**Optical vibration isolation table**

**Who needs it**
- Laser, microscopy and wafer-probing labs whose building floors shake too much for their optics.
- They need a rigid, flat mounting surface on a floor stand that keeps the floor's vibration out.

**Volume and cost**
- 300 a year.
- Works cost at most €4,000.

**Goals and targets**
- Hole field at least 1250 × 800 mm; whole table within a 1650 × 1100 mm floor bay.
- Threaded M6 holes on a 25 mm square grid, to suit standard optical mounts. Screws may reach 25 mm below the face.
- Working face 750 to 850 mm above the floor, empty or loaded.
- Equipment up to 1000 kg, spread evenly.
- At 25 Hz and above, at most one third of the floor's vertical motion reaches the face, also with no equipment on it.
- The top's own first resonance above 150 Hz, and well damped.
- Face flat within 0.1 mm over any 600 × 600 mm. Magnetic bases must hold on it.

**Site and use**
- Indoors, 10 to 40 °C. Spills of isopropanol, water and immersion oil, and dropped screws, must not get inside the top.
- Floors up to 25 mm out of level under the table, with local slopes up to 2 degrees. Floor pressure at most 2 N/mm².
- Below 0.1 ohm from the working face to the table's earth terminal, and a connection for wrist straps at the front.
- No single lift above 250 kg on site.
- The empty stand must accept transport casters with M12 threaded stems.
- A yearly check is the only routine care. Parts that age are changed on site with a hoist and hand tools.

**Maker**
- A sheet-metal and machining shop with a welding bay.
- No mould or press tool made for this product may be longer than 800 mm.

# The design

**What the targets turn into**

Passing one third of the floor's motion at 25 Hz needs a natural frequency of about 12 Hz or less. The empty top is the hard case, because a light mass on the same spring moves faster. The loaded top sets the other end: 1000 kg must not use up the spring's travel. Above the springs, everything must move as one body, so the top needs stiffness far more than strength.

**A top that is stiff at 215 kg**

I take 1500 × 1000 mm. Granite 200 mm thick would weigh about 800 kg, far over the 250 kg lift. A solid steel plate of the allowed 250 kg would be about 21 mm thick, and would bend at some 50 Hz.

Two 6 mm steel skins with their middles 194 mm apart are about 145 times as stiff as that plate (6 × 194²/2 against 21³/12). In pure bending they reach about 640 Hz. Shear and twist bring this down; I expect 200 Hz or more, to be tested.

The core is honeycomb of 0.25 mm galvanised strip, 188 mm high. Its 58 strips weigh about 34 kg, or 130 kg/m³. Welded ribs would pull the thin skins out of flat, so skins, core and sides are bonded with epoxy. Folded steel channels close the sides, and 0.8 mm sheets on lossy adhesive inside them damp their ringing; how much this damps the whole top isn't shown yet.

The top skin is stainless 430, which resists the spills and holds magnets; 304 would not hold them. The bottom skin is out of sight, so painted S235 does there and saves money.

**2204 holes above a hollow core**

A field of 58 × 38 holes covers 1425 × 925 mm. The core follows the same 25 mm grid: its webs run between the rows and its glued crests between the columns, so no screw meets a wall.

An open hole would drain into the core. Each one therefore gets a closed plastic cup, whose floor lies 29.5 mm below the face. Fitting 2204 loose cups takes too much labour. A moulded strip for a full row would exceed the 800 mm tool limit, so each strip carries 29 cups, is 717 mm long, and covers half a row. The core strips are notched to let the links between cups pass.

**Choosing the spring**

Air springs isolate better and level themselves, but need valves, an air supply and upkeep, which the cost and the yearly check rule out. Steel coils have hardly any damping and would need separate dampers. Damped natural rubber does both jobs in one moulding.

Each of four pads is 160 mm across and 150 mm high, cored to a mean area of 14 400 mm². At a modulus of 1.5 N/mm² that gives 1.5 × 14 400/150 = 144 N/mm. Friction at the flat ends stiffens it; I estimate 170 N/mm.

- Empty, a pad carries 530 N and sinks 3 mm. With rubber 1.3 times as stiff in vibration, the top floats at about 10 Hz.
- With 1000 kg, a pad carries 2980 N and sinks about 17.5 mm.
- A pad 10% soft, with 25% creep, sinks about 24 mm. The stops meet at 33 mm.

**Rubber inside the legs**

Pads standing on top of the legs would be exposed, and nothing would catch the top. I put them inside legs of 200 × 200 × 6 mm tube, 188 mm clear inside. Each stands on an 8 mm diaphragm and passes through a 186 mm hole in the leg's cap plate. The pad stands about 12 mm clear of the hole's edge, which limits sway. On overload, the load plate under the top lands on the cap plate.

Steel cones enter the pad's bore from both ends. They centre the top as it is lowered, from up to 15 mm aside. Nothing is bolted through the rubber, so the top lifts off and the pads come out by hand.

**A stand that does not add its own spring**

Rails of 40 × 60 × 4 mm tube join the legs at two levels. A rail pushing on the middle of a 200 mm leg wall would flex it, so diaphragms back the walls at or near both levels. Threaded plates under the long lower rails take the casters, for the stand alone. Sawn tube and laser-cut plate, MIG welded in a jig, need no costly tooling.

**Feet for a bad floor**

Each M20 stud travels 15 mm either way with its full 20 mm of thread engaged. Its ball face sits in a conical socket, so the disc can lean 3 degrees. With the loaded table rocking on two feet, one carries 1365 × 9.81/2 = 6.7 kN. Over the sole's 4660 mm² that is 1.4 N/mm². A lock nut takes out the thread's play.

**Earth across the gap**

Rubber insulates the top from the stand. A stainless rod runs from the top skin down through the core, and a 4 mm² flexible lead joins it to the front upper rail. The lead crosses the gap in a slack 240 mm loop, so it passes on next to no vibration. The terminal for the building's earth is on the rear lower rail; a knob at the front clamps wrist-strap leads.

**Making and assembling it**

The top skin is laser cut, then drilled, countersunk and tapped on a portal mill. The top is built face down on a flat platen: rod, cups, core, sides, bottom skin, load plates. The core is ground to height as a block, and the sides are 0.4 mm lower, so the core alone sets the thickness. After curing, the face is ground with the top resting on its load plates, as it will in use.

The stand is welded, tapped and powder coated; then feet, lower cones and pads go in. On site the top is lowered on, and the earth lead's free end and its clips are fitted from below. Nuts, screws, washers, weld studs, lugs, clips and the knob are bought.

**Check against the brief**

- Hole field and floor bay: met, 1425 × 925 mm and 1500 × 1000 mm.
- M6 grid and screw depth: met, 25 mm pitch and 29.5 mm.
- Working height: met. It is 800 mm empty, 785 to 815 mm over the feet's travel, and about 764 mm with crept pads, full load and the feet right down.
- 1000 kg: met by calculation. I rate the table at 1200 kg, which leaves room for uneven placing.
- Vibration at 25 Hz: about 0.2 calculated for the empty top; to be tested.
- Top resonance and damping: to be tested.
- Flatness: specified at 0.05 mm; to be measured on each top. Magnets: met by the 430 skin.
- Dropped screws: met by the closed cups. Spills: to be tested, by leak-testing the glue joints.
- Floor: met, 30 mm of levelling, 3 degrees and 1.4 N/mm².
- Earth: rod and lead add about 0.01 ohm; the whole path is to be tested. Strap connection: met.
- Heaviest lift: met, about 215 kg.
- Casters: met, M12 threads, with the top off.
- Temperature: to be tested, since rubber changes in stiffness and creep between 10 and 40 °C.
- Care and service: met for access; the pads' life is to be tested, and with it whether levelling at the yearly check is enough.
- Tool length: to be confirmed when the mould is designed. The longest moulding is 717 mm, which leaves only 41 mm of mould at each end. The 950 mm core strips must be pressed a few waves at a time, to keep their tool within 800 mm too.
- Cost: not costed. Material, bought parts, labour and tooling at 300 a year must be priced against the €4,000 before release. Rubber pads, cup strips, the S235 bottom skin and the welded tube stand help to keep the cost down.

Some weak spots stay open. Near its natural frequency the top moves about five times as much as the floor (1/0.2, from the rubber's loss factor). The pads do not level themselves: 100 kg moved 500 mm along the table tilts it about 3 mm per metre. Nothing holds the top down, so it must come off for transport, after its earth lead is released. An overlong screw can pierce a cup, so the table needs a label with the 25 mm limit, which isn't in the model yet. The buyer has still to be asked whether the floor shakes at 4.5 to 10 Hz, where the top floats, and whether the optics can take the tilt.

design.py (build123d, millimetres) builds the pieces and their assembly, and ends with product, the parts list, where each made piece names the folder of its shop programs. Its other words: bodies: what moves as one, the first standing still; joins: how the copies of a body hold; joints: a tree, each at 0 in the pose drawn; after: joints that move first; holds_by: the pair that keeps a setting, or hand, or load; lifts_off: kept on by its weight, or free to be pulled out; stops: copies that meet at the end of a range; couples: gears, screws, belts and cables; springs: their two ends; order: each copy with the way it comes from, and how far; show: about six seconds of the product at work; carries: the load of its use; yearly: how many are made in a year; spec: the ratings, loads, sizes and flows of such a product; harnesses: wires and cables with their ends, holds and runs, cut to length; tolerances: datums, sizes and fits that matter, by piece.

FILE: design.py
"""Optical table: a bonded steel honeycomb top that floats on four rubber isolators in a welded stand."""
from math import cos, radians, sqrt, tan

from build123d import *


# Top
LENGTH, WIDTH, THICK, HEIGHT = 1500, 1000, 200, 800
SKIN, SKIN_R, SKIN_EDGE, COUNTERSINK = 6, 3, 0.4, 7
GRID, COLUMNS, ROWS, M6 = 25, 58, 38, 6  # mates: table holes M6 at 25
COVER, COVER_T, COVER_INSET = 50, 1, 5
WALL_T, WALL_FLANGE, WALL_GAP, GRINDING = 2, 14, 0.5, 0.3
WALL_BOND = 0.2  # epoxy to each skin, so that the core alone sets the thickness
DAMPER_T, DAMPER_H, DAMPER_END = 0.8, 110, 30
CORE_T, CORE_ANGLE, CORE_R, NOTCH_W, NOTCH_H = 0.25, 70, 1, 10, 3  # 130 kg/m3
CUP_D, CUP_H, CUP_WALL, CUP_DRAFT, CUP_RIM_D, LINK_W, LINK_T = 12, 25, 1.5, 1, 17, 5, 2

# Stand
LEG, LEG_T, LEG_R, LEG_H, LEG_X, LEG_Y = 200, 6, 10, 430, 495, 310
PLATE, PLATE_T, PLATE_R, BASE_Z = 212, 12, 6, 104
RAIL_W, RAIL_H, RAIL_T, RAIL_R, LOWER_Z, UPPER_Z = 40, 60, 4, 6, 170, 485
TAB_W, TAB_L, TAB_T, TAB_R, TAB_X = 62, 85, 8, 2, 305
M8, M12, VENT, BLOCK, BLOCK_T, M20_CLEAR = 8, 12, 6, 80, 20, 24
DIAPHRAGM_T, WELD_GAP, CAP_HOLE = 8, 1.5, 186

# Earthing
KNOB_D, KNOB_H, KNOB_X = 40, 12, 225
KNOB_NECK_D, KNOB_NECK_H, KNOB_TAP, WASHER_T, TOOTHED_T = 16, 4, 12, 1.6, 0.7
EARTH_L, EARTH_FOOT_D, EARTH_FOOT_H, EARTH_HEX, EARTH_NUT_H = 20, 13, 1.5, 10, 5.2
ROD_L, ROD_THREAD, ROD_X, ROD_Y, COLLAR_D, COLLAR_H, M6_CLEAR = 205, 20, 350, -473, 8.5, 3.5, 7
LUG_D, LUG_T, LUG_L, BARREL_D, BARREL_L = 11, 1, 16, 6, 6

# Earth leads: extra-fine strands (IEC 60228 class 6), which carry no current in use
LEAD, LEAD_D = "4 mm2 flex green-yellow", 4.2
LOOP_L, LOOP_Y, LOOP_DEPTH, UNDER_TOP_L, DROP_L, EXIT_X = 240, -355, 90, 215, 290, -60
CLIP_D, CLIP_W, CLIP_BAND, CLIP_T, CLIP_ARM, CLIP_SPAN = 7, 12, 9, 0.8, 10, 60
M4, M4_CLEAR, CLIP_SCREW_L, CLIP_STUD_L, CLIP_FOOT_D, CLIP_FOOT_H = 4, 4.3, 6, 8, 5.5, 0.8

# Isolators: pads are ordered in matched sets at 170 N/mm within 10%, with a loss factor of 0.2.
# They give about 10 Hz under the bare top, 7.5 Hz with 200 kg and 4.5 Hz at full payload, which squeezes them by 12 to 14%
PAD_D, PAD_BORE, PAD_H, PAD_R, PAD_DRAFT = 160, 60, 150, 1.5, 0.5
PAD_HOLES, PAD_HOLE_D, PAD_PCD, SAG = 12, 16, 110, 3  # the sag under the bare top
CONE_D, CONE_TIP, CONE_LAND, CONE_H = 60, 30, 8, 34
CONE_SEAT, M8_CLEAR, M8_HEAD_ROOM = 7, 9, 15

# Feet
DISC_D, DISC_RIM, DISC_R = 88, 12, 8
DISC_H, BOSS_D, DISC_BORE, RECESS_D, RECESS_H = 22, 36, 16, 28, 12
BALL_R, SOCKET_SLOPE, EDGE = 22, 30, 1
SOLE_D, SOLE_T = 82, 2
M20, PITCH, ADJUST, THREAD_L, HEX, HEX_H, NUT_H = 20, 2.5, 15, 90, 30, 20, 18
RELIEF_D, RELIEF_L, LEAD_IN, HEX_FACE, HEX_CHAMFER = 16.4, 6, 2, 29, 3
PILOT_D, PILOT_L, PILOT_TAP, PILOT_DRILL, M8_CORE = 13, 11, 20, 25, 6.8
KEEPER_T, SCREW_L = 2, 16

# Sizes that follow
TOP_Z = HEIGHT - THICK
INNER_Z, INNER_H = TOP_Z + SKIN, THICK - 2 * SKIN
WALL_H = INNER_H - 2 * WALL_BOND
BENT_H = WALL_H + 2 * GRINDING
WALL_X, WALL_Y = LENGTH / 2 - COVER_INSET - COVER_T, WIDTH / 2 - COVER_INSET - COVER_T
LONG_WALL, SHORT_WALL = 2 * (WALL_X - COVER_T), 2 * (WALL_Y - WALL_FLANGE - WALL_GAP)
TONGUE_L, TONGUE_H = WALL_FLANGE + WALL_GAP - WALL_T, WALL_H - 4 * WALL_T - 2 * WALL_GAP
CORE_L, CUPS = ROWS * GRID, COLUMNS // 2
LONG_RAIL, SHORT_RAIL = 2 * LEG_X - LEG, 2 * LEG_Y - LEG
DIAPHRAGM = LEG - 2 * LEG_T - WELD_GAP
CAP_Z, LOAD_Z = BASE_Z + PLATE_T + LEG_H, TOP_Z - PLATE_T
PAD_Z, STROKE = LOAD_Z + SAG - PAD_H, LOAD_Z - CAP_Z - PLATE_T
STUD_Z, NUT_Z = SOLE_T + DISC_H, BASE_Z - BLOCK_T - NUT_H
BALL_Z = sqrt(BALL_R ** 2 - (HEX_FACE / 2) ** 2)
SOCKET_D = 2 * (BALL_R / cos(radians(SOCKET_SLOPE)) - BALL_Z) / tan(radians(SOCKET_SLOPE))
RAIL_FACE, LOOP_X = LEG_Y + RAIL_W / 2, KNOB_X - CLIP_SPAN
TERMINALS = [Rot(Z=turn) * Location((KNOB_X, -RAIL_FACE, z), (90, 0, 180)) for turn, z in ((0, UPPER_Z), (180, LOWER_Z))]
LUGS = [*[place * Pos(Z=EARTH_FOOT_H) for place in TERMINALS], Location((ROD_X, ROD_Y, TOP_Z), (180, 0, -90))]
STAND_CLIPS = [place * Pos(CLIP_SPAN, -CLIP_ARM, CLIP_FOOT_H) for place in TERMINALS]
TOP_CLIPS = [LUGS[2] * Pos(CLIP_SPAN, -CLIP_ARM), Location((LOOP_X, LOOP_Y - CLIP_ARM, TOP_Z), (180, 0, 180))]
CLIPS = STAND_CLIPS + TOP_CLIPS
CORNERS = [(-1, -1), (1, -1), (1, 1), (-1, 1)]
LEGS = [(i * LEG_X, j * LEG_Y) for i, j in CORNERS]
PADS = [(i * (LEG_X - WELD_GAP / 2), j * (LEG_Y - WELD_GAP / 2)) for i, j in CORNERS]  # the diaphragms lie against the walls that take the rails
UP, DOWN = (Align.CENTER, Align.CENTER, Align.MIN), (Align.CENTER, Align.CENTER, Align.MAX)


def skin():
    with BuildPart() as p:
        with BuildSketch():
            RectangleRounded(LENGTH, WIDTH, SKIN_R)
        extrude(amount=SKIN)
    return p.part


def make_top_skin():
    with BuildPart() as p:
        add(skin())
        chamfer(p.edges().group_by(Axis.Z)[-1], SKIN_EDGE)
        with Locations((0, 0, SKIN)), GridLocations(GRID, GRID, COLUMNS, ROWS):
            CounterSinkHole(M6 / 2, COUNTERSINK / 2, depth=2 * SKIN, counter_sink_angle=90)
    return p.part


def make_bottom_skin():
    with BuildPart() as p:
        add(skin())
        with Locations((ROD_X, ROD_Y)):  # for the earth rod
            Hole(M6_CLEAR / 2)
        with Locations([(clip.position.X, clip.position.Y) for clip in TOP_CLIPS]):  # tapped for the cable clips, each under an open cell; plugged for coating and bonding
            Hole(M4 / 2)
    return p.part


def wave_line():
    """Middle line of a core strip: a web between every two rows of holes, the crests between the columns."""
    rise = (GRID - CORE_T) / 2
    run = rise / tan(radians(CORE_ANGLE))
    bends = [((k - ROWS / 2) * GRID + side * run, side * rise * (-1) ** k) for k in range(1, ROWS) for side in (-1, 1)]
    with BuildLine(Plane.XZ) as path:
        FilletPolyline((-CORE_L / 2, rise), *bends, (CORE_L / 2, -rise), radius=CORE_R + CORE_T / 2)
    return path.wire()


def corrugated(width):
    with BuildPart() as p:
        with BuildSketch(Plane.YZ.offset(-CORE_L / 2)), Locations((0, (GRID - CORE_T) / 2)):
            Rectangle(width, CORE_T)
        sweep(path=wave_line())
    return p.part


def make_core_strip():  # half hexagons, glued crest to crest into a honeycomb from skin to skin; either edge clears the cups' links
    with BuildPart() as p:
        add(corrugated(INNER_H))
        with BuildSketch(), GridLocations(GRID, INNER_H, ROWS, 2):
            Rectangle(NOTCH_W, 2 * NOTCH_H)
        extrude(amount=GRID, both=True, mode=Mode.SUBTRACT)
    return p.part


def make_cup_strip():  # a closed cup under each hole keeps spills from the core; it hangs free in its cell, and screws go 29 deep
    with BuildPart() as p:
        with BuildSketch():
            Rectangle((CUPS - 1) * GRID, LINK_W)
            with GridLocations(GRID, 0, CUPS, 1):
                Circle(CUP_RIM_D / 2)
        extrude(amount=-LINK_T)
        for wall, mode in ((0, Mode.ADD), (CUP_WALL, Mode.SUBTRACT)):
            with BuildSketch(), GridLocations(GRID, 0, CUPS, 1):
                Circle(CUP_D / 2 - wall)
            extrude(amount=wall - CUP_H, taper=CUP_DRAFT, mode=mode)
    return p.part


def channel(length):
    """A side wall along x, its back on z = 0 and its flanges up; these are ground to height."""
    with BuildPart() as p:
        with BuildSketch(Plane.YZ) as s:
            Rectangle(BENT_H, WALL_FLANGE, align=UP[1:])
            fillet(s.vertices().group_by(Axis.Y)[0], 2 * WALL_T)
            with Locations((0, WALL_T)):
                RectangleRounded(BENT_H - 2 * WALL_T, 2 * WALL_FLANGE, WALL_T, align=UP[1:], mode=Mode.SUBTRACT)
            Rectangle(WALL_H, WALL_FLANGE, align=UP[1:], mode=Mode.INTERSECT)
        extrude(amount=length / 2, both=True)
    return p.part


def flat(length, width, t):
    with BuildPart() as p:
        Box(length, width, t, align=UP)
    return p.part


def make_long_wall():
    return channel(LONG_WALL)


def make_short_wall():  # its tongues reach the backs of the long walls and close the corners
    with BuildPart() as p:
        add(channel(SHORT_WALL))
        Box(SHORT_WALL + 2 * TONGUE_L, TONGUE_H, WALL_T, align=UP)
    return p.part


def damper(wall):  # on lossy adhesive, over half of the wall's inner face
    return flat(wall - 2 * DAMPER_END, DAMPER_H, DAMPER_T)


def make_long_damper():
    return damper(LONG_WALL)


def make_short_damper():
    return damper(SHORT_WALL)


def make_corner_cover():
    with BuildPart() as p:
        with BuildSketch() as s:
            Rectangle(COVER, COVER, align=Align.MIN)
            fillet(s.vertices().sort_by_distance((0, 0))[0], 2 * COVER_T)
            with Locations((COVER_T, COVER_T)):
                RectangleRounded(2 * COVER, 2 * COVER, COVER_T, align=Align.MIN, mode=Mode.SUBTRACT)
        extrude(amount=WALL_H)
    return p.part


def tube(w, h, wall, radius, length, plane):
    with BuildPart() as p:
        with BuildSketch(plane):
            RectangleRounded(w, h, radius)
            offset(amount=-wall, mode=Mode.SUBTRACT)
        extrude(amount=length / 2, both=True)
    return p.part


def make_leg():
    return tube(LEG, LEG, LEG_T, LEG_R, LEG_H, Plane.XY)


def rail(length, tapped=()):
    """Rectangular tube along x; its underside has a vent for welding, and M12 threads at the places given."""
    with BuildPart() as p:
        add(tube(RAIL_W, RAIL_H, RAIL_T, RAIL_R, length, Plane.YZ))
        with BuildSketch():
            Circle(VENT / 2)
            for x in tapped:
                with Locations((x, 0)):
                    Circle(M12 / 2)
        extrude(amount=-RAIL_H, mode=Mode.SUBTRACT)
    return p.part


def make_lower_rail():
    return rail(LONG_RAIL, (-TAB_X, TAB_X))


def make_upper_rail():
    return rail(LONG_RAIL)


def make_side_rail():
    return rail(SHORT_RAIL)


def plate(width, length, radius, t, hole):
    with BuildPart() as p:
        with BuildSketch():
            RectangleRounded(width, length, radius)
        extrude(amount=t)
        Hole(hole / 2)
    return p.part


def make_base_plate():
    return plate(PLATE, PLATE, PLATE_R, PLATE_T, M20_CLEAR)


def make_thread_block():  # under the base plate: a full diameter of thread for the foot
    with BuildPart() as p:
        add(flat(BLOCK, BLOCK, BLOCK_T))
        Hole(M20 / 2)
    return p.part


def make_caster_plate():  # tapped with the rail after welding, for the M12 stem of an optional transport caster
    return plate(TAB_W, TAB_L, TAB_R, TAB_T, M12)


def make_cap_plate():  # the isolator's stops: its face meets the load plate on overload, its hole the rubber on a shove
    return plate(PLATE, PLATE, PLATE_R, PLATE_T, CAP_HOLE)


def make_diaphragm():  # stiffens the leg's walls at each level of rails; the upper one seats the pad
    return plate(DIAPHRAGM, DIAPHRAGM, LEG_R, DIAPHRAGM_T, M8)


def make_load_plate():  # bonded under the top, to a template of the stand's cones
    return plate(PLATE, PLATE, PLATE_R, PLATE_T, M8)


def make_isolator_pad():  # damped natural rubber of 40 to 45 Shore A, cored to cure evenly; at its free height, and so into the load plate by its sag
    with BuildPart() as p:
        with BuildSketch():
            Circle(PAD_D / 2)
        extrude(amount=PAD_H / 2, both=True, taper=PAD_DRAFT)
        with BuildSketch():
            Circle(PAD_BORE / 2)
            with PolarLocations(PAD_PCD / 2, PAD_HOLES):
                Circle(PAD_HOLE_D / 2)
        extrude(amount=PAD_H / 2, both=True, taper=-PAD_DRAFT, mode=Mode.SUBTRACT)
        fillet(p.faces().filter_by(Plane.XY).edges(), PAD_R)
    return p.part


def make_locating_cone():  # one in each end of the pad's bore: they centre the pad in the leg and the top on the pad
    with BuildPart() as p:
        Cylinder(CONE_D / 2, CONE_LAND, align=UP)
        with Locations((0, 0, CONE_H)):
            Cone(CONE_D / 2, CONE_TIP / 2, CONE_H - CONE_LAND, align=DOWN)
            CounterBoreHole(M8_CLEAR / 2, M8_HEAD_ROOM / 2, CONE_H - CONE_SEAT)
    return p.part


def ring(d, bore, t):
    with BuildPart() as p:
        Cylinder(d / 2, t, align=UP)
        Hole(bore / 2)
    return p.part


def hexagon(height):
    with BuildPart() as p:
        Cylinder(HEX_FACE / 2 + HEX_CHAMFER, height, align=UP)
        chamfer(p.edges().filter_by(GeomType.CIRCLE), HEX_CHAMFER)
        with BuildSketch():
            RegularPolygon(HEX / 2, 6, major_radius=False)
        extrude(amount=height, mode=Mode.INTERSECT)
    return p.part


def make_foot_stud():  # its greased ball face turns in the disc's socket, and lets the disc lean 3 degrees with the floor
    with BuildPart() as p:
        with Locations((0, 0, BALL_Z)):
            Sphere(BALL_R)
        split(bisect_by=Plane.XY, keep=Keep.BOTTOM)
        add(hexagon(HEX_H))
        Cylinder(RELIEF_D / 2, HEX_H + RELIEF_L, align=UP)
        with Locations((0, 0, HEX_H + RELIEF_L)):
            Cylinder(M20 / 2, THREAD_L - RELIEF_L, align=UP)
        chamfer(p.edges().sort_by(Axis.Z)[-1], LEAD_IN)
        Cylinder(PILOT_D / 2, PILOT_L, align=DOWN)
        chamfer(p.edges().sort_by(Axis.Z)[0], EDGE)
        with Locations((0, 0, -PILOT_L)):
            Cylinder(M8_CORE / 2, PILOT_DRILL, align=UP, mode=Mode.SUBTRACT)
            Cylinder(M8 / 2, PILOT_TAP, align=UP, mode=Mode.SUBTRACT)
    return p.part


def make_foot_disc():
    with BuildPart() as p:
        Cylinder(DISC_D / 2, DISC_RIM, align=UP)
        fillet(p.edges().sort_by(Axis.Z)[-1], DISC_R)
        Cylinder(BOSS_D / 2, DISC_H, align=UP)
        chamfer([p.edges().sort_by(Axis.Z)[k] for k in (0, -1)], EDGE)
        with Locations((0, 0, DISC_H)):
            CounterSinkHole(DISC_BORE / 2, SOCKET_D / 2, counter_sink_angle=180 - 2 * SOCKET_SLOPE)
        Cylinder(RECESS_D / 2, RECESS_H, align=UP, mode=Mode.SUBTRACT)
    return p.part


def make_sole():  # thin and of 80 Shore A, so that the stand is stiff on the floor
    return ring(SOLE_D, RECESS_D, SOLE_T)


def make_lock_nut():  # ISO 4032 M20
    with BuildPart() as p:
        add(hexagon(NUT_H))
        Hole(M20 / 2)
    return p.part


def make_foot_washer():  # ISO 7093 M8; keeps the disc on the stud, free to turn
    return ring(24, 8.4, KEEPER_T)


def make_earth_washer():  # ISO 7089 M6
    return ring(12, 6.4, WASHER_T)


def make_toothed_washer():  # DIN 6798 A M6, its teeth pressed flat
    return ring(11, 6.4, TOOTHED_T)


def small_nut(d, flats, height):
    with BuildPart() as p:
        with BuildSketch():
            RegularPolygon(flats / 2, 6, major_radius=False)
        extrude(amount=height)
        Hole(d / 2)
    return p.part


def make_earth_nut():  # ISO 4032 M6
    return small_nut(M6, EARTH_HEX, EARTH_NUT_H)


def make_earth_lug():  # DIN 46234, for 2.5 to 6 mm2, crimped on its lead; one to a stud, on contact grease
    with BuildPart() as p:
        Cylinder(LUG_D / 2, LUG_T, align=UP)
        Box(LUG_L, LEAD_D, LUG_T, align=(Align.MIN, *UP[1:]))
        with BuildSketch(Plane.YZ.offset(LUG_L)), Locations((0, (BARREL_D + LUG_T) / 2)):
            Circle(BARREL_D / 2)
        extrude(amount=-BARREL_L)
        Hole(6.5 / 2)
    return p.part


def make_earth_rod():  # welded under the top skin; it passes down an edge cell and bonds both skins to the earth lead
    with BuildPart() as p:
        Cylinder(COLLAR_D / 2, COLLAR_H, align=DOWN)
        Cylinder(M6 / 2, ROD_L, align=DOWN)
    return p.part


def cap_screw(d, length, head, key):
    with BuildPart() as p:
        Cylinder(head / 2, d, align=UP)
        Cylinder(d / 2, length, align=DOWN)
        with BuildSketch(Plane.XY.offset(d)):
            RegularPolygon(key / 2, 6, major_radius=False)
        extrude(amount=-d / 2, mode=Mode.SUBTRACT)
    return p.part


def make_screw():  # ISO 4762 M8
    return cap_screw(M8, SCREW_L, head=13, key=6)


def weld_stud(d, length, flange_d, flange_h):
    with BuildPart() as p:
        Cylinder(flange_d / 2, flange_h, align=UP)
        Cylinder(d / 2, length, align=UP)
    return p.part


def make_earth_stud():  # its broad flange is the contact face, masked from the powder
    return weld_stud(M6, EARTH_L, EARTH_FOOT_D, EARTH_FOOT_H)


def make_earth_knob():  # clamps the leads of wrist straps and instruments; the top's lead stays fast under the nut behind it
    with BuildPart() as p:
        with Locations((0, 0, KNOB_NECK_H)):
            Cylinder(KNOB_D / 2, KNOB_H, align=UP)
        fillet(p.edges().filter_by(GeomType.CIRCLE), KNOB_H / 4)
        Cylinder(KNOB_NECK_D / 2, KNOB_NECK_H, align=UP)
        Cylinder(M6 / 2, KNOB_TAP, align=UP, mode=Mode.SUBTRACT)
    return p.part


def make_cable_clip():  # DIN 3016-1, wrapped round the lead; its rubber lining of 4 is squeezed to the lead's size
    with BuildPart() as p:
        Cylinder(CLIP_BAND / 2, CLIP_T, align=UP)
        Box(CLIP_BAND, CLIP_ARM, CLIP_T, align=(Align.CENTER, Align.MIN, Align.MIN))
        Hole(M4_CLEAR / 2)
        with BuildSketch(Plane.YZ), Locations((CLIP_ARM, CLIP_D / 2)):
            Circle(CLIP_D / 2)
            Circle(LEAD_D / 2, mode=Mode.SUBTRACT)
        extrude(amount=CLIP_W / 2, both=True)
    return p.part


def make_clip_screw():  # ISO 4762 M4; it ends within the bottom skin
    return cap_screw(M4, CLIP_SCREW_L, head=7, key=3)


def make_clip_stud():  # ISO 13918 PT M4, its thread masked from the powder
    return weld_stud(M4, CLIP_STUD_L, CLIP_FOOT_D, CLIP_FOOT_H)


def make_clip_nut():  # ISO 10511 M4
    with BuildPart() as p:
        add(small_nut(M4, flats=7, height=3.2))
        add(ring(6.6, M4, 5))
    return p.part


def on_side(turn, distance):
    """Upright between the skins, its back outward."""
    return Rot(Z=turn) * Location((0, -distance, HEIGHT - THICK / 2), (-90, 0, 0))


def in_core(k):
    """Every second strip is turned over, so that crest meets crest."""
    return Location(((k - (COLUMNS - 1) / 2) * GRID, 0, INNER_Z + INNER_H / 2), 90) * Rot(X=90 if k % 2 else -90)


if __name__ == "__main__":
    strip, cups, cover = make_core_strip(), make_cup_strip(), make_corner_cover()
    long_wall, short_wall, long_damper, short_damper = make_long_wall(), make_short_wall(), make_long_damper(), make_short_damper()
    leg, base, block, cap, tab = make_leg(), make_base_plate(), make_thread_block(), make_cap_plate(), make_caster_plate()
    lower, upper, side = make_lower_rail(), make_upper_rail(), make_side_rail()
    diaphragm, pad, load, cone, screw = make_diaphragm(), make_isolator_pad(), make_load_plate(), make_locating_cone(), make_screw()
    stud, disc, sole, nut, keeper = make_foot_stud(), make_foot_disc(), make_sole(), make_lock_nut(), make_foot_washer()
    lug, toothed, earth_nut = make_earth_lug(), make_toothed_washer(), make_earth_nut()
    earth_stud, clip, clip_screw, clip_stud, clip_nut = make_earth_stud(), make_cable_clip(), make_clip_screw(), make_clip_stud(), make_clip_nut()
    pad_ends = [Location((x, y, z), (turn, 0, 0)) for z, turn in ((PAD_Z, 0), (LOAD_Z, 180)) for x, y in PADS]
    knob_seat = LUGS[0] * Pos(Z=LUG_T + TOOTHED_T + EARTH_NUT_H)
    assembly = Compound(children=[
        *[Location((x, y, CAP_Z - LEG_H / 2)) * leg for x, y in LEGS],  # Leg
        *[Location((x, y, z - DIAPHRAGM_T)) * diaphragm for z in (PAD_Z, LOWER_Z + RAIL_H / 2) for x, y in PADS],  # Diaphragm
        *[Location((x, y, BASE_Z)) * base for x, y in LEGS],  # Base plate
        *[Location((x, y, BASE_Z - BLOCK_T)) * block for x, y in LEGS],  # Thread block
        *[Location((x, y, CAP_Z)) * cap for x, y in LEGS],  # Cap plate
        *[Location((0, y, LOWER_Z)) * lower for y in (-LEG_Y, LEG_Y)],  # Lower rail
        *[Location((0, y, UPPER_Z)) * upper for y in (-LEG_Y, LEG_Y)],  # Upper rail
        *[Location((x, 0, z), 90) * side for z in (LOWER_Z, UPPER_Z) for x in (-LEG_X, LEG_X)],  # Side rail
        *[Location((i * TAB_X, j * LEG_Y, LOWER_Z - RAIL_H / 2 - TAB_T)) * tab for i, j in CORNERS],  # Caster plate
        *[place * earth_stud for place in TERMINALS],  # Earth stud
        Location((ROD_X, ROD_Y, HEIGHT - SKIN)) * make_earth_rod(),  # Earth rod-1
        *[place * lug for place in LUGS],  # Earth lug
        *[place * Pos(Z=LUG_T) * toothed for place in LUGS],  # Toothed washer
        *[place * Pos(Z=LUG_T + TOOTHED_T) * earth_nut for place in LUGS],  # Earth nut
        knob_seat * make_earth_washer(),  # Earth washer-1
        knob_seat * Pos(Z=WASHER_T) * make_earth_knob(),  # Earth knob-1
        *[place * clip for place in CLIPS],  # Cable clip
        *[place * Pos(Z=-CLIP_FOOT_H) * clip_stud for place in STAND_CLIPS],  # Clip stud
        *[place * Pos(Z=CLIP_T) * clip_nut for place in STAND_CLIPS],  # Clip nut
        *[place * Pos(Z=CLIP_T) * clip_screw for place in TOP_CLIPS],  # Clip screw, thread lock
        *[Location((x, y, STUD_Z)) * stud for x, y in LEGS],  # Foot stud
        *[Location((x, y, NUT_Z)) * nut for x, y in LEGS],  # Lock nut
        *[Location((x, y, SOLE_T)) * disc for x, y in LEGS],  # Foot disc
        *[Location((x, y, 0)) * sole for x, y in LEGS],  # Sole
        *[Location((x, y, STUD_Z - PILOT_L - KEEPER_T)) * keeper for x, y in LEGS],  # Foot washer
        *[Location((x, y, STUD_Z - PILOT_L - KEEPER_T), (180, 0, 0)) * screw for x, y in LEGS],  # Foot screw, thread lock
        *[place * cone for place in pad_ends],  # Locating cone
        *[place * Pos(Z=CONE_SEAT) * screw for place in pad_ends],  # Cone screw, thread lock
        *[Location((x, y, PAD_Z + PAD_H / 2)) * pad for x, y in PADS],  # Isolator pad
        *[Location((x, y, LOAD_Z)) * load for x, y in PADS],  # Load plate
        Location((0, 0, TOP_Z)) * make_bottom_skin(),  # Bottom skin-1
        *[in_core(k) * strip for k in range(COLUMNS)],  # Core strip
        *[Location((0, 0, HEIGHT - SKIN)) * place * cups for place in GridLocations(CUPS * GRID, GRID, 2, ROWS)],  # Cup strip
        *[on_side(turn, WALL_Y) * long_wall for turn in (0, 180)],  # Long wall
        *[on_side(turn, WALL_X) * short_wall for turn in (-90, 90)],  # Short wall
        *[on_side(turn, WALL_Y - WALL_T) * long_damper for turn in (0, 180)],  # Long damper
        *[on_side(turn, WALL_X - WALL_T) * short_damper for turn in (-90, 90)],  # Short damper
        *[Location((i * (WALL_X + COVER_T), j * (WALL_Y + COVER_T), INNER_Z + WALL_BOND), 90 * k) * cover for k, (i, j) in enumerate(CORNERS)],  # Corner cover
        Location((0, 0, HEIGHT - SKIN)) * make_top_skin(),  # Top skin-1
    ])


def copies(name, count=4):
    return [f"{name}-{k}" for k in range(1, count + 1)]


def made(name, material, finish, *threads):
    return {name: {"folder": name.lower().replace(" ", "_"), "material": material, "finish": finish, "threads": list(threads)}}


def thread(d, pitch, start, end, male=False):
    return {"male": male, "d": d, "pitch": pitch, "from": [0, 0, start], "to": [0, 0, end]}


def lock_nuts(angle):
    return {f"lock {k}": angle for k, _ in NUMBERED}


def gauged(height, z, band):
    return {"datums": [[0, -height / 2, z]], "features": [{"at": [0, height / 2, z], "place": band}]}


def lug_end(k, stud):
    mouth = LUGS[k - 1] * Pos(LUG_L, 0, (BARREL_D + LUG_T) / 2)
    return {"on": stud, "drawn": f"Earth lug-{k}", "by": "ring M6", "at": list(mouth.position), "out": list(mouth.x_axis.direction), "after": f"Earth lug-{k}"}


def clip_hold(k):
    eye = CLIPS[k - 1] * Pos(0, CLIP_ARM, CLIP_D / 2)
    return {"by": f"Cable clip-{k}", "at": list(eye.position), "along": list(eye.x_axis.direction), "after": f"Cable clip-{k}"}


def put(names, way, travel):
    return {"put": names, "from": way, "travel": travel}


STEEL, GALVANISED, TURNED = "mild steel S235", "galvanised steel DX51D", "free-cutting steel 11SMnPb30"
GREY, BLACK = "#3c4654 paint", "#0c0e12 paint"
ABOVE, BELOW, FRONT, BACK, LEFT, RIGHT = [0, 0, 1], [0, 0, -1], [0, -1, 0], [0, 1, 0], [-1, 0, 0], [1, 0, 0]
STRIPS, SEALS = copies("Core strip", COLUMNS), copies("Cup strip", 2 * ROWS)
WALLS = copies("Long wall", 2) + copies("Short wall", 2)
DAMPERS = copies("Long damper", 2) + copies("Short damper", 2)
SKINS, DIAPHRAGMS = ["Top skin-1", "Bottom skin-1"], copies("Diaphragm", 8)
CONES, CONE_SCREWS = copies("Locating cone", 8), copies("Cone screw, thread lock", 8)
WELD_STUDS = copies("Earth stud", 2) + copies("Clip stud", 2)
AT_FRONT = ["Earth lug-1", "Toothed washer-1", "Earth nut-1", "Cable clip-1", "Clip nut-1", "Earth washer-1", "Earth knob-1"]
AT_BACK = ["Earth lug-2", "Toothed washer-2", "Earth nut-2", "Cable clip-2", "Clip nut-2"]
UNDER_TOP = ["Earth lug-3", "Toothed washer-3", "Earth nut-3", "Cable clip-3", "Clip screw, thread lock-1", "Cable clip-4", "Clip screw, thread lock-2"]
TAIL_L = CLIP_SPAN - LUG_L + 1  # from a lug to its clip, with a little slack
LONG_RAILS = copies("Lower rail", 2) + copies("Upper rail", 2)
NUMBERED = list(enumerate(LEGS, 1))
SIDES = [(1, 1, 1), (2, 1, 2), (3, 2, 2), (4, 2, 1)]  # each corner, with the long and the short side that meet there
TURNS, NUT_TURNS = 360 * ADJUST / PITCH, 360 * (NUT_Z - STUD_Z - HEX_H) / PITCH

product = {
    "name": "Optical vibration isolation table",
    "yearly": 300,
    "pieces": {
        **made("Top skin", "stainless steel 430", "stainless steel"),
        **made("Bottom skin", STEEL, BLACK),
        **made("Core strip", GALVANISED, "zinc steel"),
        **made("Cup strip", "PBT-GF30", "white plastic"),
        **made("Long wall", "steel DC01", BLACK),
        **made("Short wall", "steel DC01", BLACK),
        **made("Long damper", GALVANISED, "zinc steel"),
        **made("Short damper", GALVANISED, "zinc steel"),
        **made("Corner cover", "stainless steel 304", "polished stainless steel"),
        **made("Leg", STEEL, GREY),
        **made("Base plate", STEEL, GREY),
        **made("Cap plate", STEEL, GREY),
        **made("Lower rail", STEEL, GREY),
        **made("Upper rail", STEEL, GREY),
        **made("Side rail", STEEL, GREY),
        **made("Caster plate", STEEL, GREY),
        **made("Diaphragm", STEEL, GREY),
        **made("Isolator pad", "rubber NR", "black rubber"),
        **made("Load plate", STEEL, BLACK),
        **made("Locating cone", TURNED, "zinc steel"),
        **made("Foot stud", TURNED, "zinc steel", thread(M20, PITCH, HEX_H + RELIEF_L, HEX_H + THREAD_L, male=True)),
        **made("Foot disc", TURNED, "chrome"),
        **made("Sole", "rubber NBR", "black rubber"),
        **made("Thread block", STEEL, GREY, thread(M20, PITCH, 0, BLOCK_T)),
        "Lock nut": {"bought": "ISO4032 M20"},
        "Cone screw, thread lock": {"bought": "ISO4762 M8x16"},
        "Foot screw, thread lock": {"bought": "ISO4762 M8x16"},
        "Foot washer": {"bought": "large washer ISO 7093, 8.4 x 24 x 2", "material": "steel", "finish": "zinc steel"},
        "Earth washer": {"bought": "ISO7089 M6"},
        "Earth nut": {"bought": "ISO4032 M6"},
        "Earth rod": {"bought": "drawn-arc weld stud ISO 13918 PD M6 x 205", "material": "stainless steel 304", "finish": "stainless steel",
                      "threads": [thread(M6, 1, ROD_THREAD - ROD_L, -ROD_L, male=True)]},
        "Earth lug": {"bought": "ring terminal DIN 46234 6-6", "material": "copper", "finish": "tin"},
        "Toothed washer": {"bought": "serrated lock washer DIN 6798 A, 6.4 x 11 x 0.7", "material": "steel", "finish": "zinc steel"},
        "Earth stud": {"bought": "earthing weld stud M6 x 20, flange 13", "material": "stainless steel 304", "finish": "stainless steel",
                       "threads": [thread(M6, 1, EARTH_FOOT_H, EARTH_L, male=True)]},
        "Cable clip": {"bought": "rubber-lined P-clip DIN 3016-1, 4 x 9", "material": "steel", "finish": "zinc steel", "grams": 2},
        "Clip stud": {"bought": "weld stud ISO 13918 PT M4 x 8", "material": "stainless steel 304", "finish": "stainless steel",
                      "threads": [thread(M4, 0.7, CLIP_FOOT_H, CLIP_STUD_L, male=True)]},
        "Clip nut": {"bought": "ISO10511 M4"},
        "Clip screw, thread lock": {"bought": "ISO4762 M4x6"},
        "Earth knob": {"bought": "round knob 40 with a brass bush M6", "material": "bakelite", "finish": "black plastic", "grams": 28,
                       "threads": [thread(M6, 1, 0, KNOB_TAP)]},
    },
    "bodies": {
        "feet": copies("Foot disc") + copies("Sole"),  # four separate feet that the floor keeps still
        "stand": [*[copy for name in ("Leg", "Base plate", "Thread block", "Cap plate", "Side rail", "Caster plate") for copy in copies(name)],
                  *LONG_RAILS, *DIAPHRAGMS, *CONES[:4], *CONE_SCREWS[:4], *WELD_STUDS, *AT_FRONT, *AT_BACK],
        "top": [*SKINS, *STRIPS, *SEALS, *WALLS, *DAMPERS, *copies("Corner cover"), *copies("Load plate"), *copies("Isolator pad"), *CONES[4:], *CONE_SCREWS[4:], "Earth rod-1", *UNDER_TOP],
        **{f"stud {k}": [f"Foot stud-{k}", f"Foot washer-{k}", f"Foot screw, thread lock-{k}"] for k, _ in NUMBERED},
        **{f"nut {k}": [f"Lock nut-{k}"] for k, _ in NUMBERED},
    },
    "joins": [
        # MIG fillet welds; the beads are not drawn
        *[[f"Leg-{k}", other, "weld"] for k, long, short in SIDES for other in (
            f"Diaphragm-{k}", f"Diaphragm-{k + 4}", f"Base plate-{k}", f"Cap plate-{k}",
            f"Lower rail-{long}", f"Upper rail-{long}", f"Side rail-{short}", f"Side rail-{short + 2}")],
        *[[f"Caster plate-{k}", f"Lower rail-{long}", "weld"] for k, long, _ in SIDES],
        *[[f"Thread block-{k}", f"Base plate-{k}", "weld"] for k, _ in NUMBERED],
        *[[stud, on, "weld"] for stud, on in zip(WELD_STUDS, 2 * ["Upper rail-1", "Lower rail-2"])],  # stud welds, to a template
        ["Earth rod-1", "Top skin-1", "weld"],  # stud weld, on the bare skin
        # epoxy, cured under pressure on a flat platen; its films and fillets are not drawn
        *[[seal, "Top skin-1", "glue"] for seal in SEALS],
        *[[a, b, "glue"] for a, b in zip(STRIPS, STRIPS[1:])],
        *[[a, b, "glue"] for a in STRIPS + WALLS for b in SKINS],
        *[[a, b, "glue"] for a in WALLS[:2] for b in WALLS[2:]],
        *[[f"Corner cover-{k}", wall, "glue"] for k, long, short in SIDES for wall in (f"Long wall-{long}", f"Short wall-{short}")],  # bedded up to both skins
        *[[seat, "Bottom skin-1", "glue"] for seat in copies("Load plate")],
        # viscoelastic adhesive film
        *[[sheet, wall, "glue"] for sheet, wall in zip(DAMPERS, WALLS)],
        # contact adhesive
        *[[f"Sole-{k}", f"Foot disc-{k}", "glue"] for k, _ in NUMBERED],
        # by weight, centred by the cones
        *[[f"Load plate-{k}", f"Isolator pad-{k}", "rests"] for k, _ in NUMBERED],
    ],
    "joints": [
        # The rated travel with the thread fully engaged; the studs have no end stops
        {"name": "height", "type": "slide", "on": "feet", "moves": "stand", "at": [0, 0, BASE_Z], "axis": ABOVE, "range": [-ADJUST, ADJUST]},
        # From the cap plates up to where the pads are unloaded and the top lifts off them.
        # The top also tilts and sways on its pads, until these meet the cap plates; only its rise and fall is a joint
        {"name": "float", "type": "slide", "on": "stand", "moves": "top", "at": [0, 0, TOP_Z], "axis": ABOVE, "range": [-STROKE, SAG], "lifts_off": True},
        *[{"name": f"level {k}", "type": "hinge", "on": "feet", "moves": f"stud {k}", "at": [x, y, STUD_Z], "axis": ABOVE, "range": [-TURNS, TURNS],
           "after": lock_nuts(-TURNS), "holds_by": [f"Lock nut-{k}", f"Thread block-{k}"]} for k, (x, y) in NUMBERED],
        *[{"name": f"lock {k}", "type": "screw", "on": f"stud {k}", "moves": f"nut {k}", "at": [x, y, BASE_Z], "axis": ABOVE, "range": [-NUT_TURNS, 0],
           "pitch": PITCH} for k, (x, y) in NUMBERED],
    ],
    "couples": [{"follows": "height", "drive": "level 1", "ratio": -PITCH / 360, "between": ["Thread block-1", "Foot stud-1"]},
                *[{"follows": f"level {k}", "drive": "height", "ratio": -360 / PITCH, "between": [f"Foot stud-{k}", f"Thread block-{k}"]} for k, _ in NUMBERED[1:]]],
    "stops": [{"joint": "float", "at": -STROKE, "between": ["Load plate-1", "Cap plate-1"]},
              *[{"joint": f"lock {k}", "at": at, "between": [f"Lock nut-{k}", f"{other}-{k}"]}
                for k, _ in NUMBERED for at, other in ((0, "Thread block"), (-NUT_TURNS, "Foot stud"))]],
    "springs": [{"copy": f"Isolator pad-{k}", "from": ["stand", [x, y, PAD_Z]], "to": ["top", [x, y, LOAD_Z]]} for k, (x, y) in enumerate(PADS, 1)],
    "harnesses": [
        # From stand to top in a slack U between two clips: it follows sink and sway, passes on next to no vibration, and cannot reach the isolators' stops
        {"name": "Top bond", "after": "Earth lug-1",
         "ends": {"stand": lug_end(1, "Earth stud-1"), "top": lug_end(3, "Earth rod-1")},
         "holds": {"rail": clip_hold(1), "loop": clip_hold(4), "rod": clip_hold(3)},
         "runs": [["stand", TAIL_L, "rail", LOOP_L, [LOOP_X - LOOP_DEPTH, (LOOP_Y - RAIL_FACE) / 2, (UPPER_Z + TOP_Z) / 2], "loop", UNDER_TOP_L, "rod", TAIL_L, "top"]],
         "wires": [["PE", "stand.1", "top.1", LEAD]]},
        # From a stud of its own down to the floor, as far as the table's back edge; the way on to the building's earth bar is added to its cut length to order
        {"name": "Site earth", "after": "Earth lug-2",
         "ends": {"stand": lug_end(2, "Earth stud-2"), "site": {"by": "open", "at": [EXIT_X, WIDTH / 2, LEAD_D / 2], "out": FRONT}},
         "holds": {"rail": clip_hold(2)},
         "runs": [["stand", TAIL_L, "rail", DROP_L, "site"]],
         "wires": [["PE", "stand.1", "site.1", LEAD]]},
    ],
    "order": [
        *[{"group": f"leg {k}", "steps": [{"put": [f"Leg-{k}"]}, put([f"Diaphragm-{k}"], ABOVE, LEG), put([f"Diaphragm-{k + 4}"], BELOW, LEG)]} for k, _ in NUMBERED],
        {"put": ["@leg 1"]},
        put(["@leg 4"], BACK, LEG),
        put(["Side rail-1", "Side rail-3"], RIGHT, LEG),
        put(LONG_RAILS, RIGHT, LEG),
        put(["@leg 2", "@leg 3"], RIGHT, LEG),
        put(["Side rail-2", "Side rail-4"], RIGHT, LEG),
        put(copies("Base plate") + copies("Caster plate"), BELOW, LEG),
        put(copies("Cap plate"), ABOVE, LEG),
        put(copies("Thread block"), BELOW, LEG),
        put(WELD_STUDS[::2], FRONT, LEG),
        put(WELD_STUDS[1::2], BACK, LEG),  # the last welds; then foot and caster threads are tapped, and the stand is powder coated
        *[step for k, _ in NUMBERED for step in (
            {"group": f"foot {k}", "steps": [
                {"put": [f"Foot stud-{k}"]},
                put([f"Lock nut-{k}"], ABOVE, THREAD_L),
                *[put([f"{name}-{k}"], BELOW, 2 * DISC_H) for name in ("Foot disc", "Foot washer", "Foot screw, thread lock", "Sole")]]},
            put([f"@foot {k}"], BELOW, THREAD_L))],
        *[put(names, ABOVE, LEG) for names in (CONES[:4], CONE_SCREWS[:4], copies("Isolator pad"))],
        *[put([name], FRONT, COVER) for name in AT_FRONT],  # the top bond's free end hangs down from the rail until the top is on
        *[put([name], BACK, COVER) for name in AT_BACK],
        {"group": "core", "steps": [{"put": STRIPS[:1]}, *[put([name], RIGHT, GRID) for name in STRIPS[1:]]]},  # glued on pins at the holes' pitch, then ground to height
        *[{"group": f"side {k}", "steps": [{"put": [wall]}, put([sheet], way, 2 * WALL_FLANGE)]}
          for k, (wall, sheet, way) in enumerate(zip(WALLS, DAMPERS, (BACK, FRONT, RIGHT, LEFT)), 1)],
        {"group": "top", "steps": [  # built face down
            {"put": ["Top skin-1"]},
            *[put(names, BELOW, 2 * THICK) for names in (["Earth rod-1"], SEALS, ["@core"], ["@side 3", "@side 4"])],
            put(["@side 1"], FRONT, COVER),
            put(["@side 2"], BACK, COVER),
            *[put(names, BELOW, THICK) for names in (["Bottom skin-1"], copies("Load plate"))],
            *[put([f"Corner cover-{k}"], [i, j, 0], 2 * COVER) for k, (i, j) in enumerate(CORNERS, 1)],
            # the cured top is laid on blocks under its load plates, and its face is ground
            *[put(names, BELOW, THICK) for names in (CONES[4:], CONE_SCREWS[4:])]]},
        put(["@top"], ABOVE, THICK),
        *[put([name], BELOW, COVER) for name in UNDER_TOP],  # on site; they come off again before the top is lifted
    ],
    "show": [
        {"move": lock_nuts(-TURNS), "seconds": 0.6},
        *[{"move": {"level 1": angle}, "seconds": 1} for angle in (-TURNS, TURNS, 0)],
        {"move": lock_nuts(0), "seconds": 0.6},
        *[{"move": {"float": z}, "seconds": 0.35} for z in (-17, SAG, -7, 1.5, -2, 0)],
    ],
    "carries": [{"on": ["Top skin-1"], "newtons": 11800}],  # 800 kg/m2
    # The face is its own datum: flat within 0.05 over 600 x 600, ground and gauged on the bonded top. One hole stands for all
    "tolerances": {"Top skin": {"general": "ISO 2768-mK", "datums": [[0, 0, SKIN], [0, -WIDTH / 2, SKIN / 2], [-LENGTH / 2, 0, SKIN / 2]],
                                "features": [{"at": [0, 0, SKIN], "place": 0.025, "ra": 0.4}, {"at": [GRID / 2, GRID / 2, SKIN / 2], "position": 0.14}]},
                   "Core strip": gauged(INNER_H, 0, 0.05),
                   **{wall: gauged(WALL_H, WALL_FLANGE - WALL_T, 0.1) for wall in ("Long wall", "Short wall")}},
    "spec": {
        "size": [LENGTH, WIDTH, HEIGHT],
        "grams": 365000,
        "range_c": [10, 40],
        "mates": [["Top skin-1", "table holes M6", [GRID / 2, GRID / 2, HEIGHT], ABOVE]],
    },
}
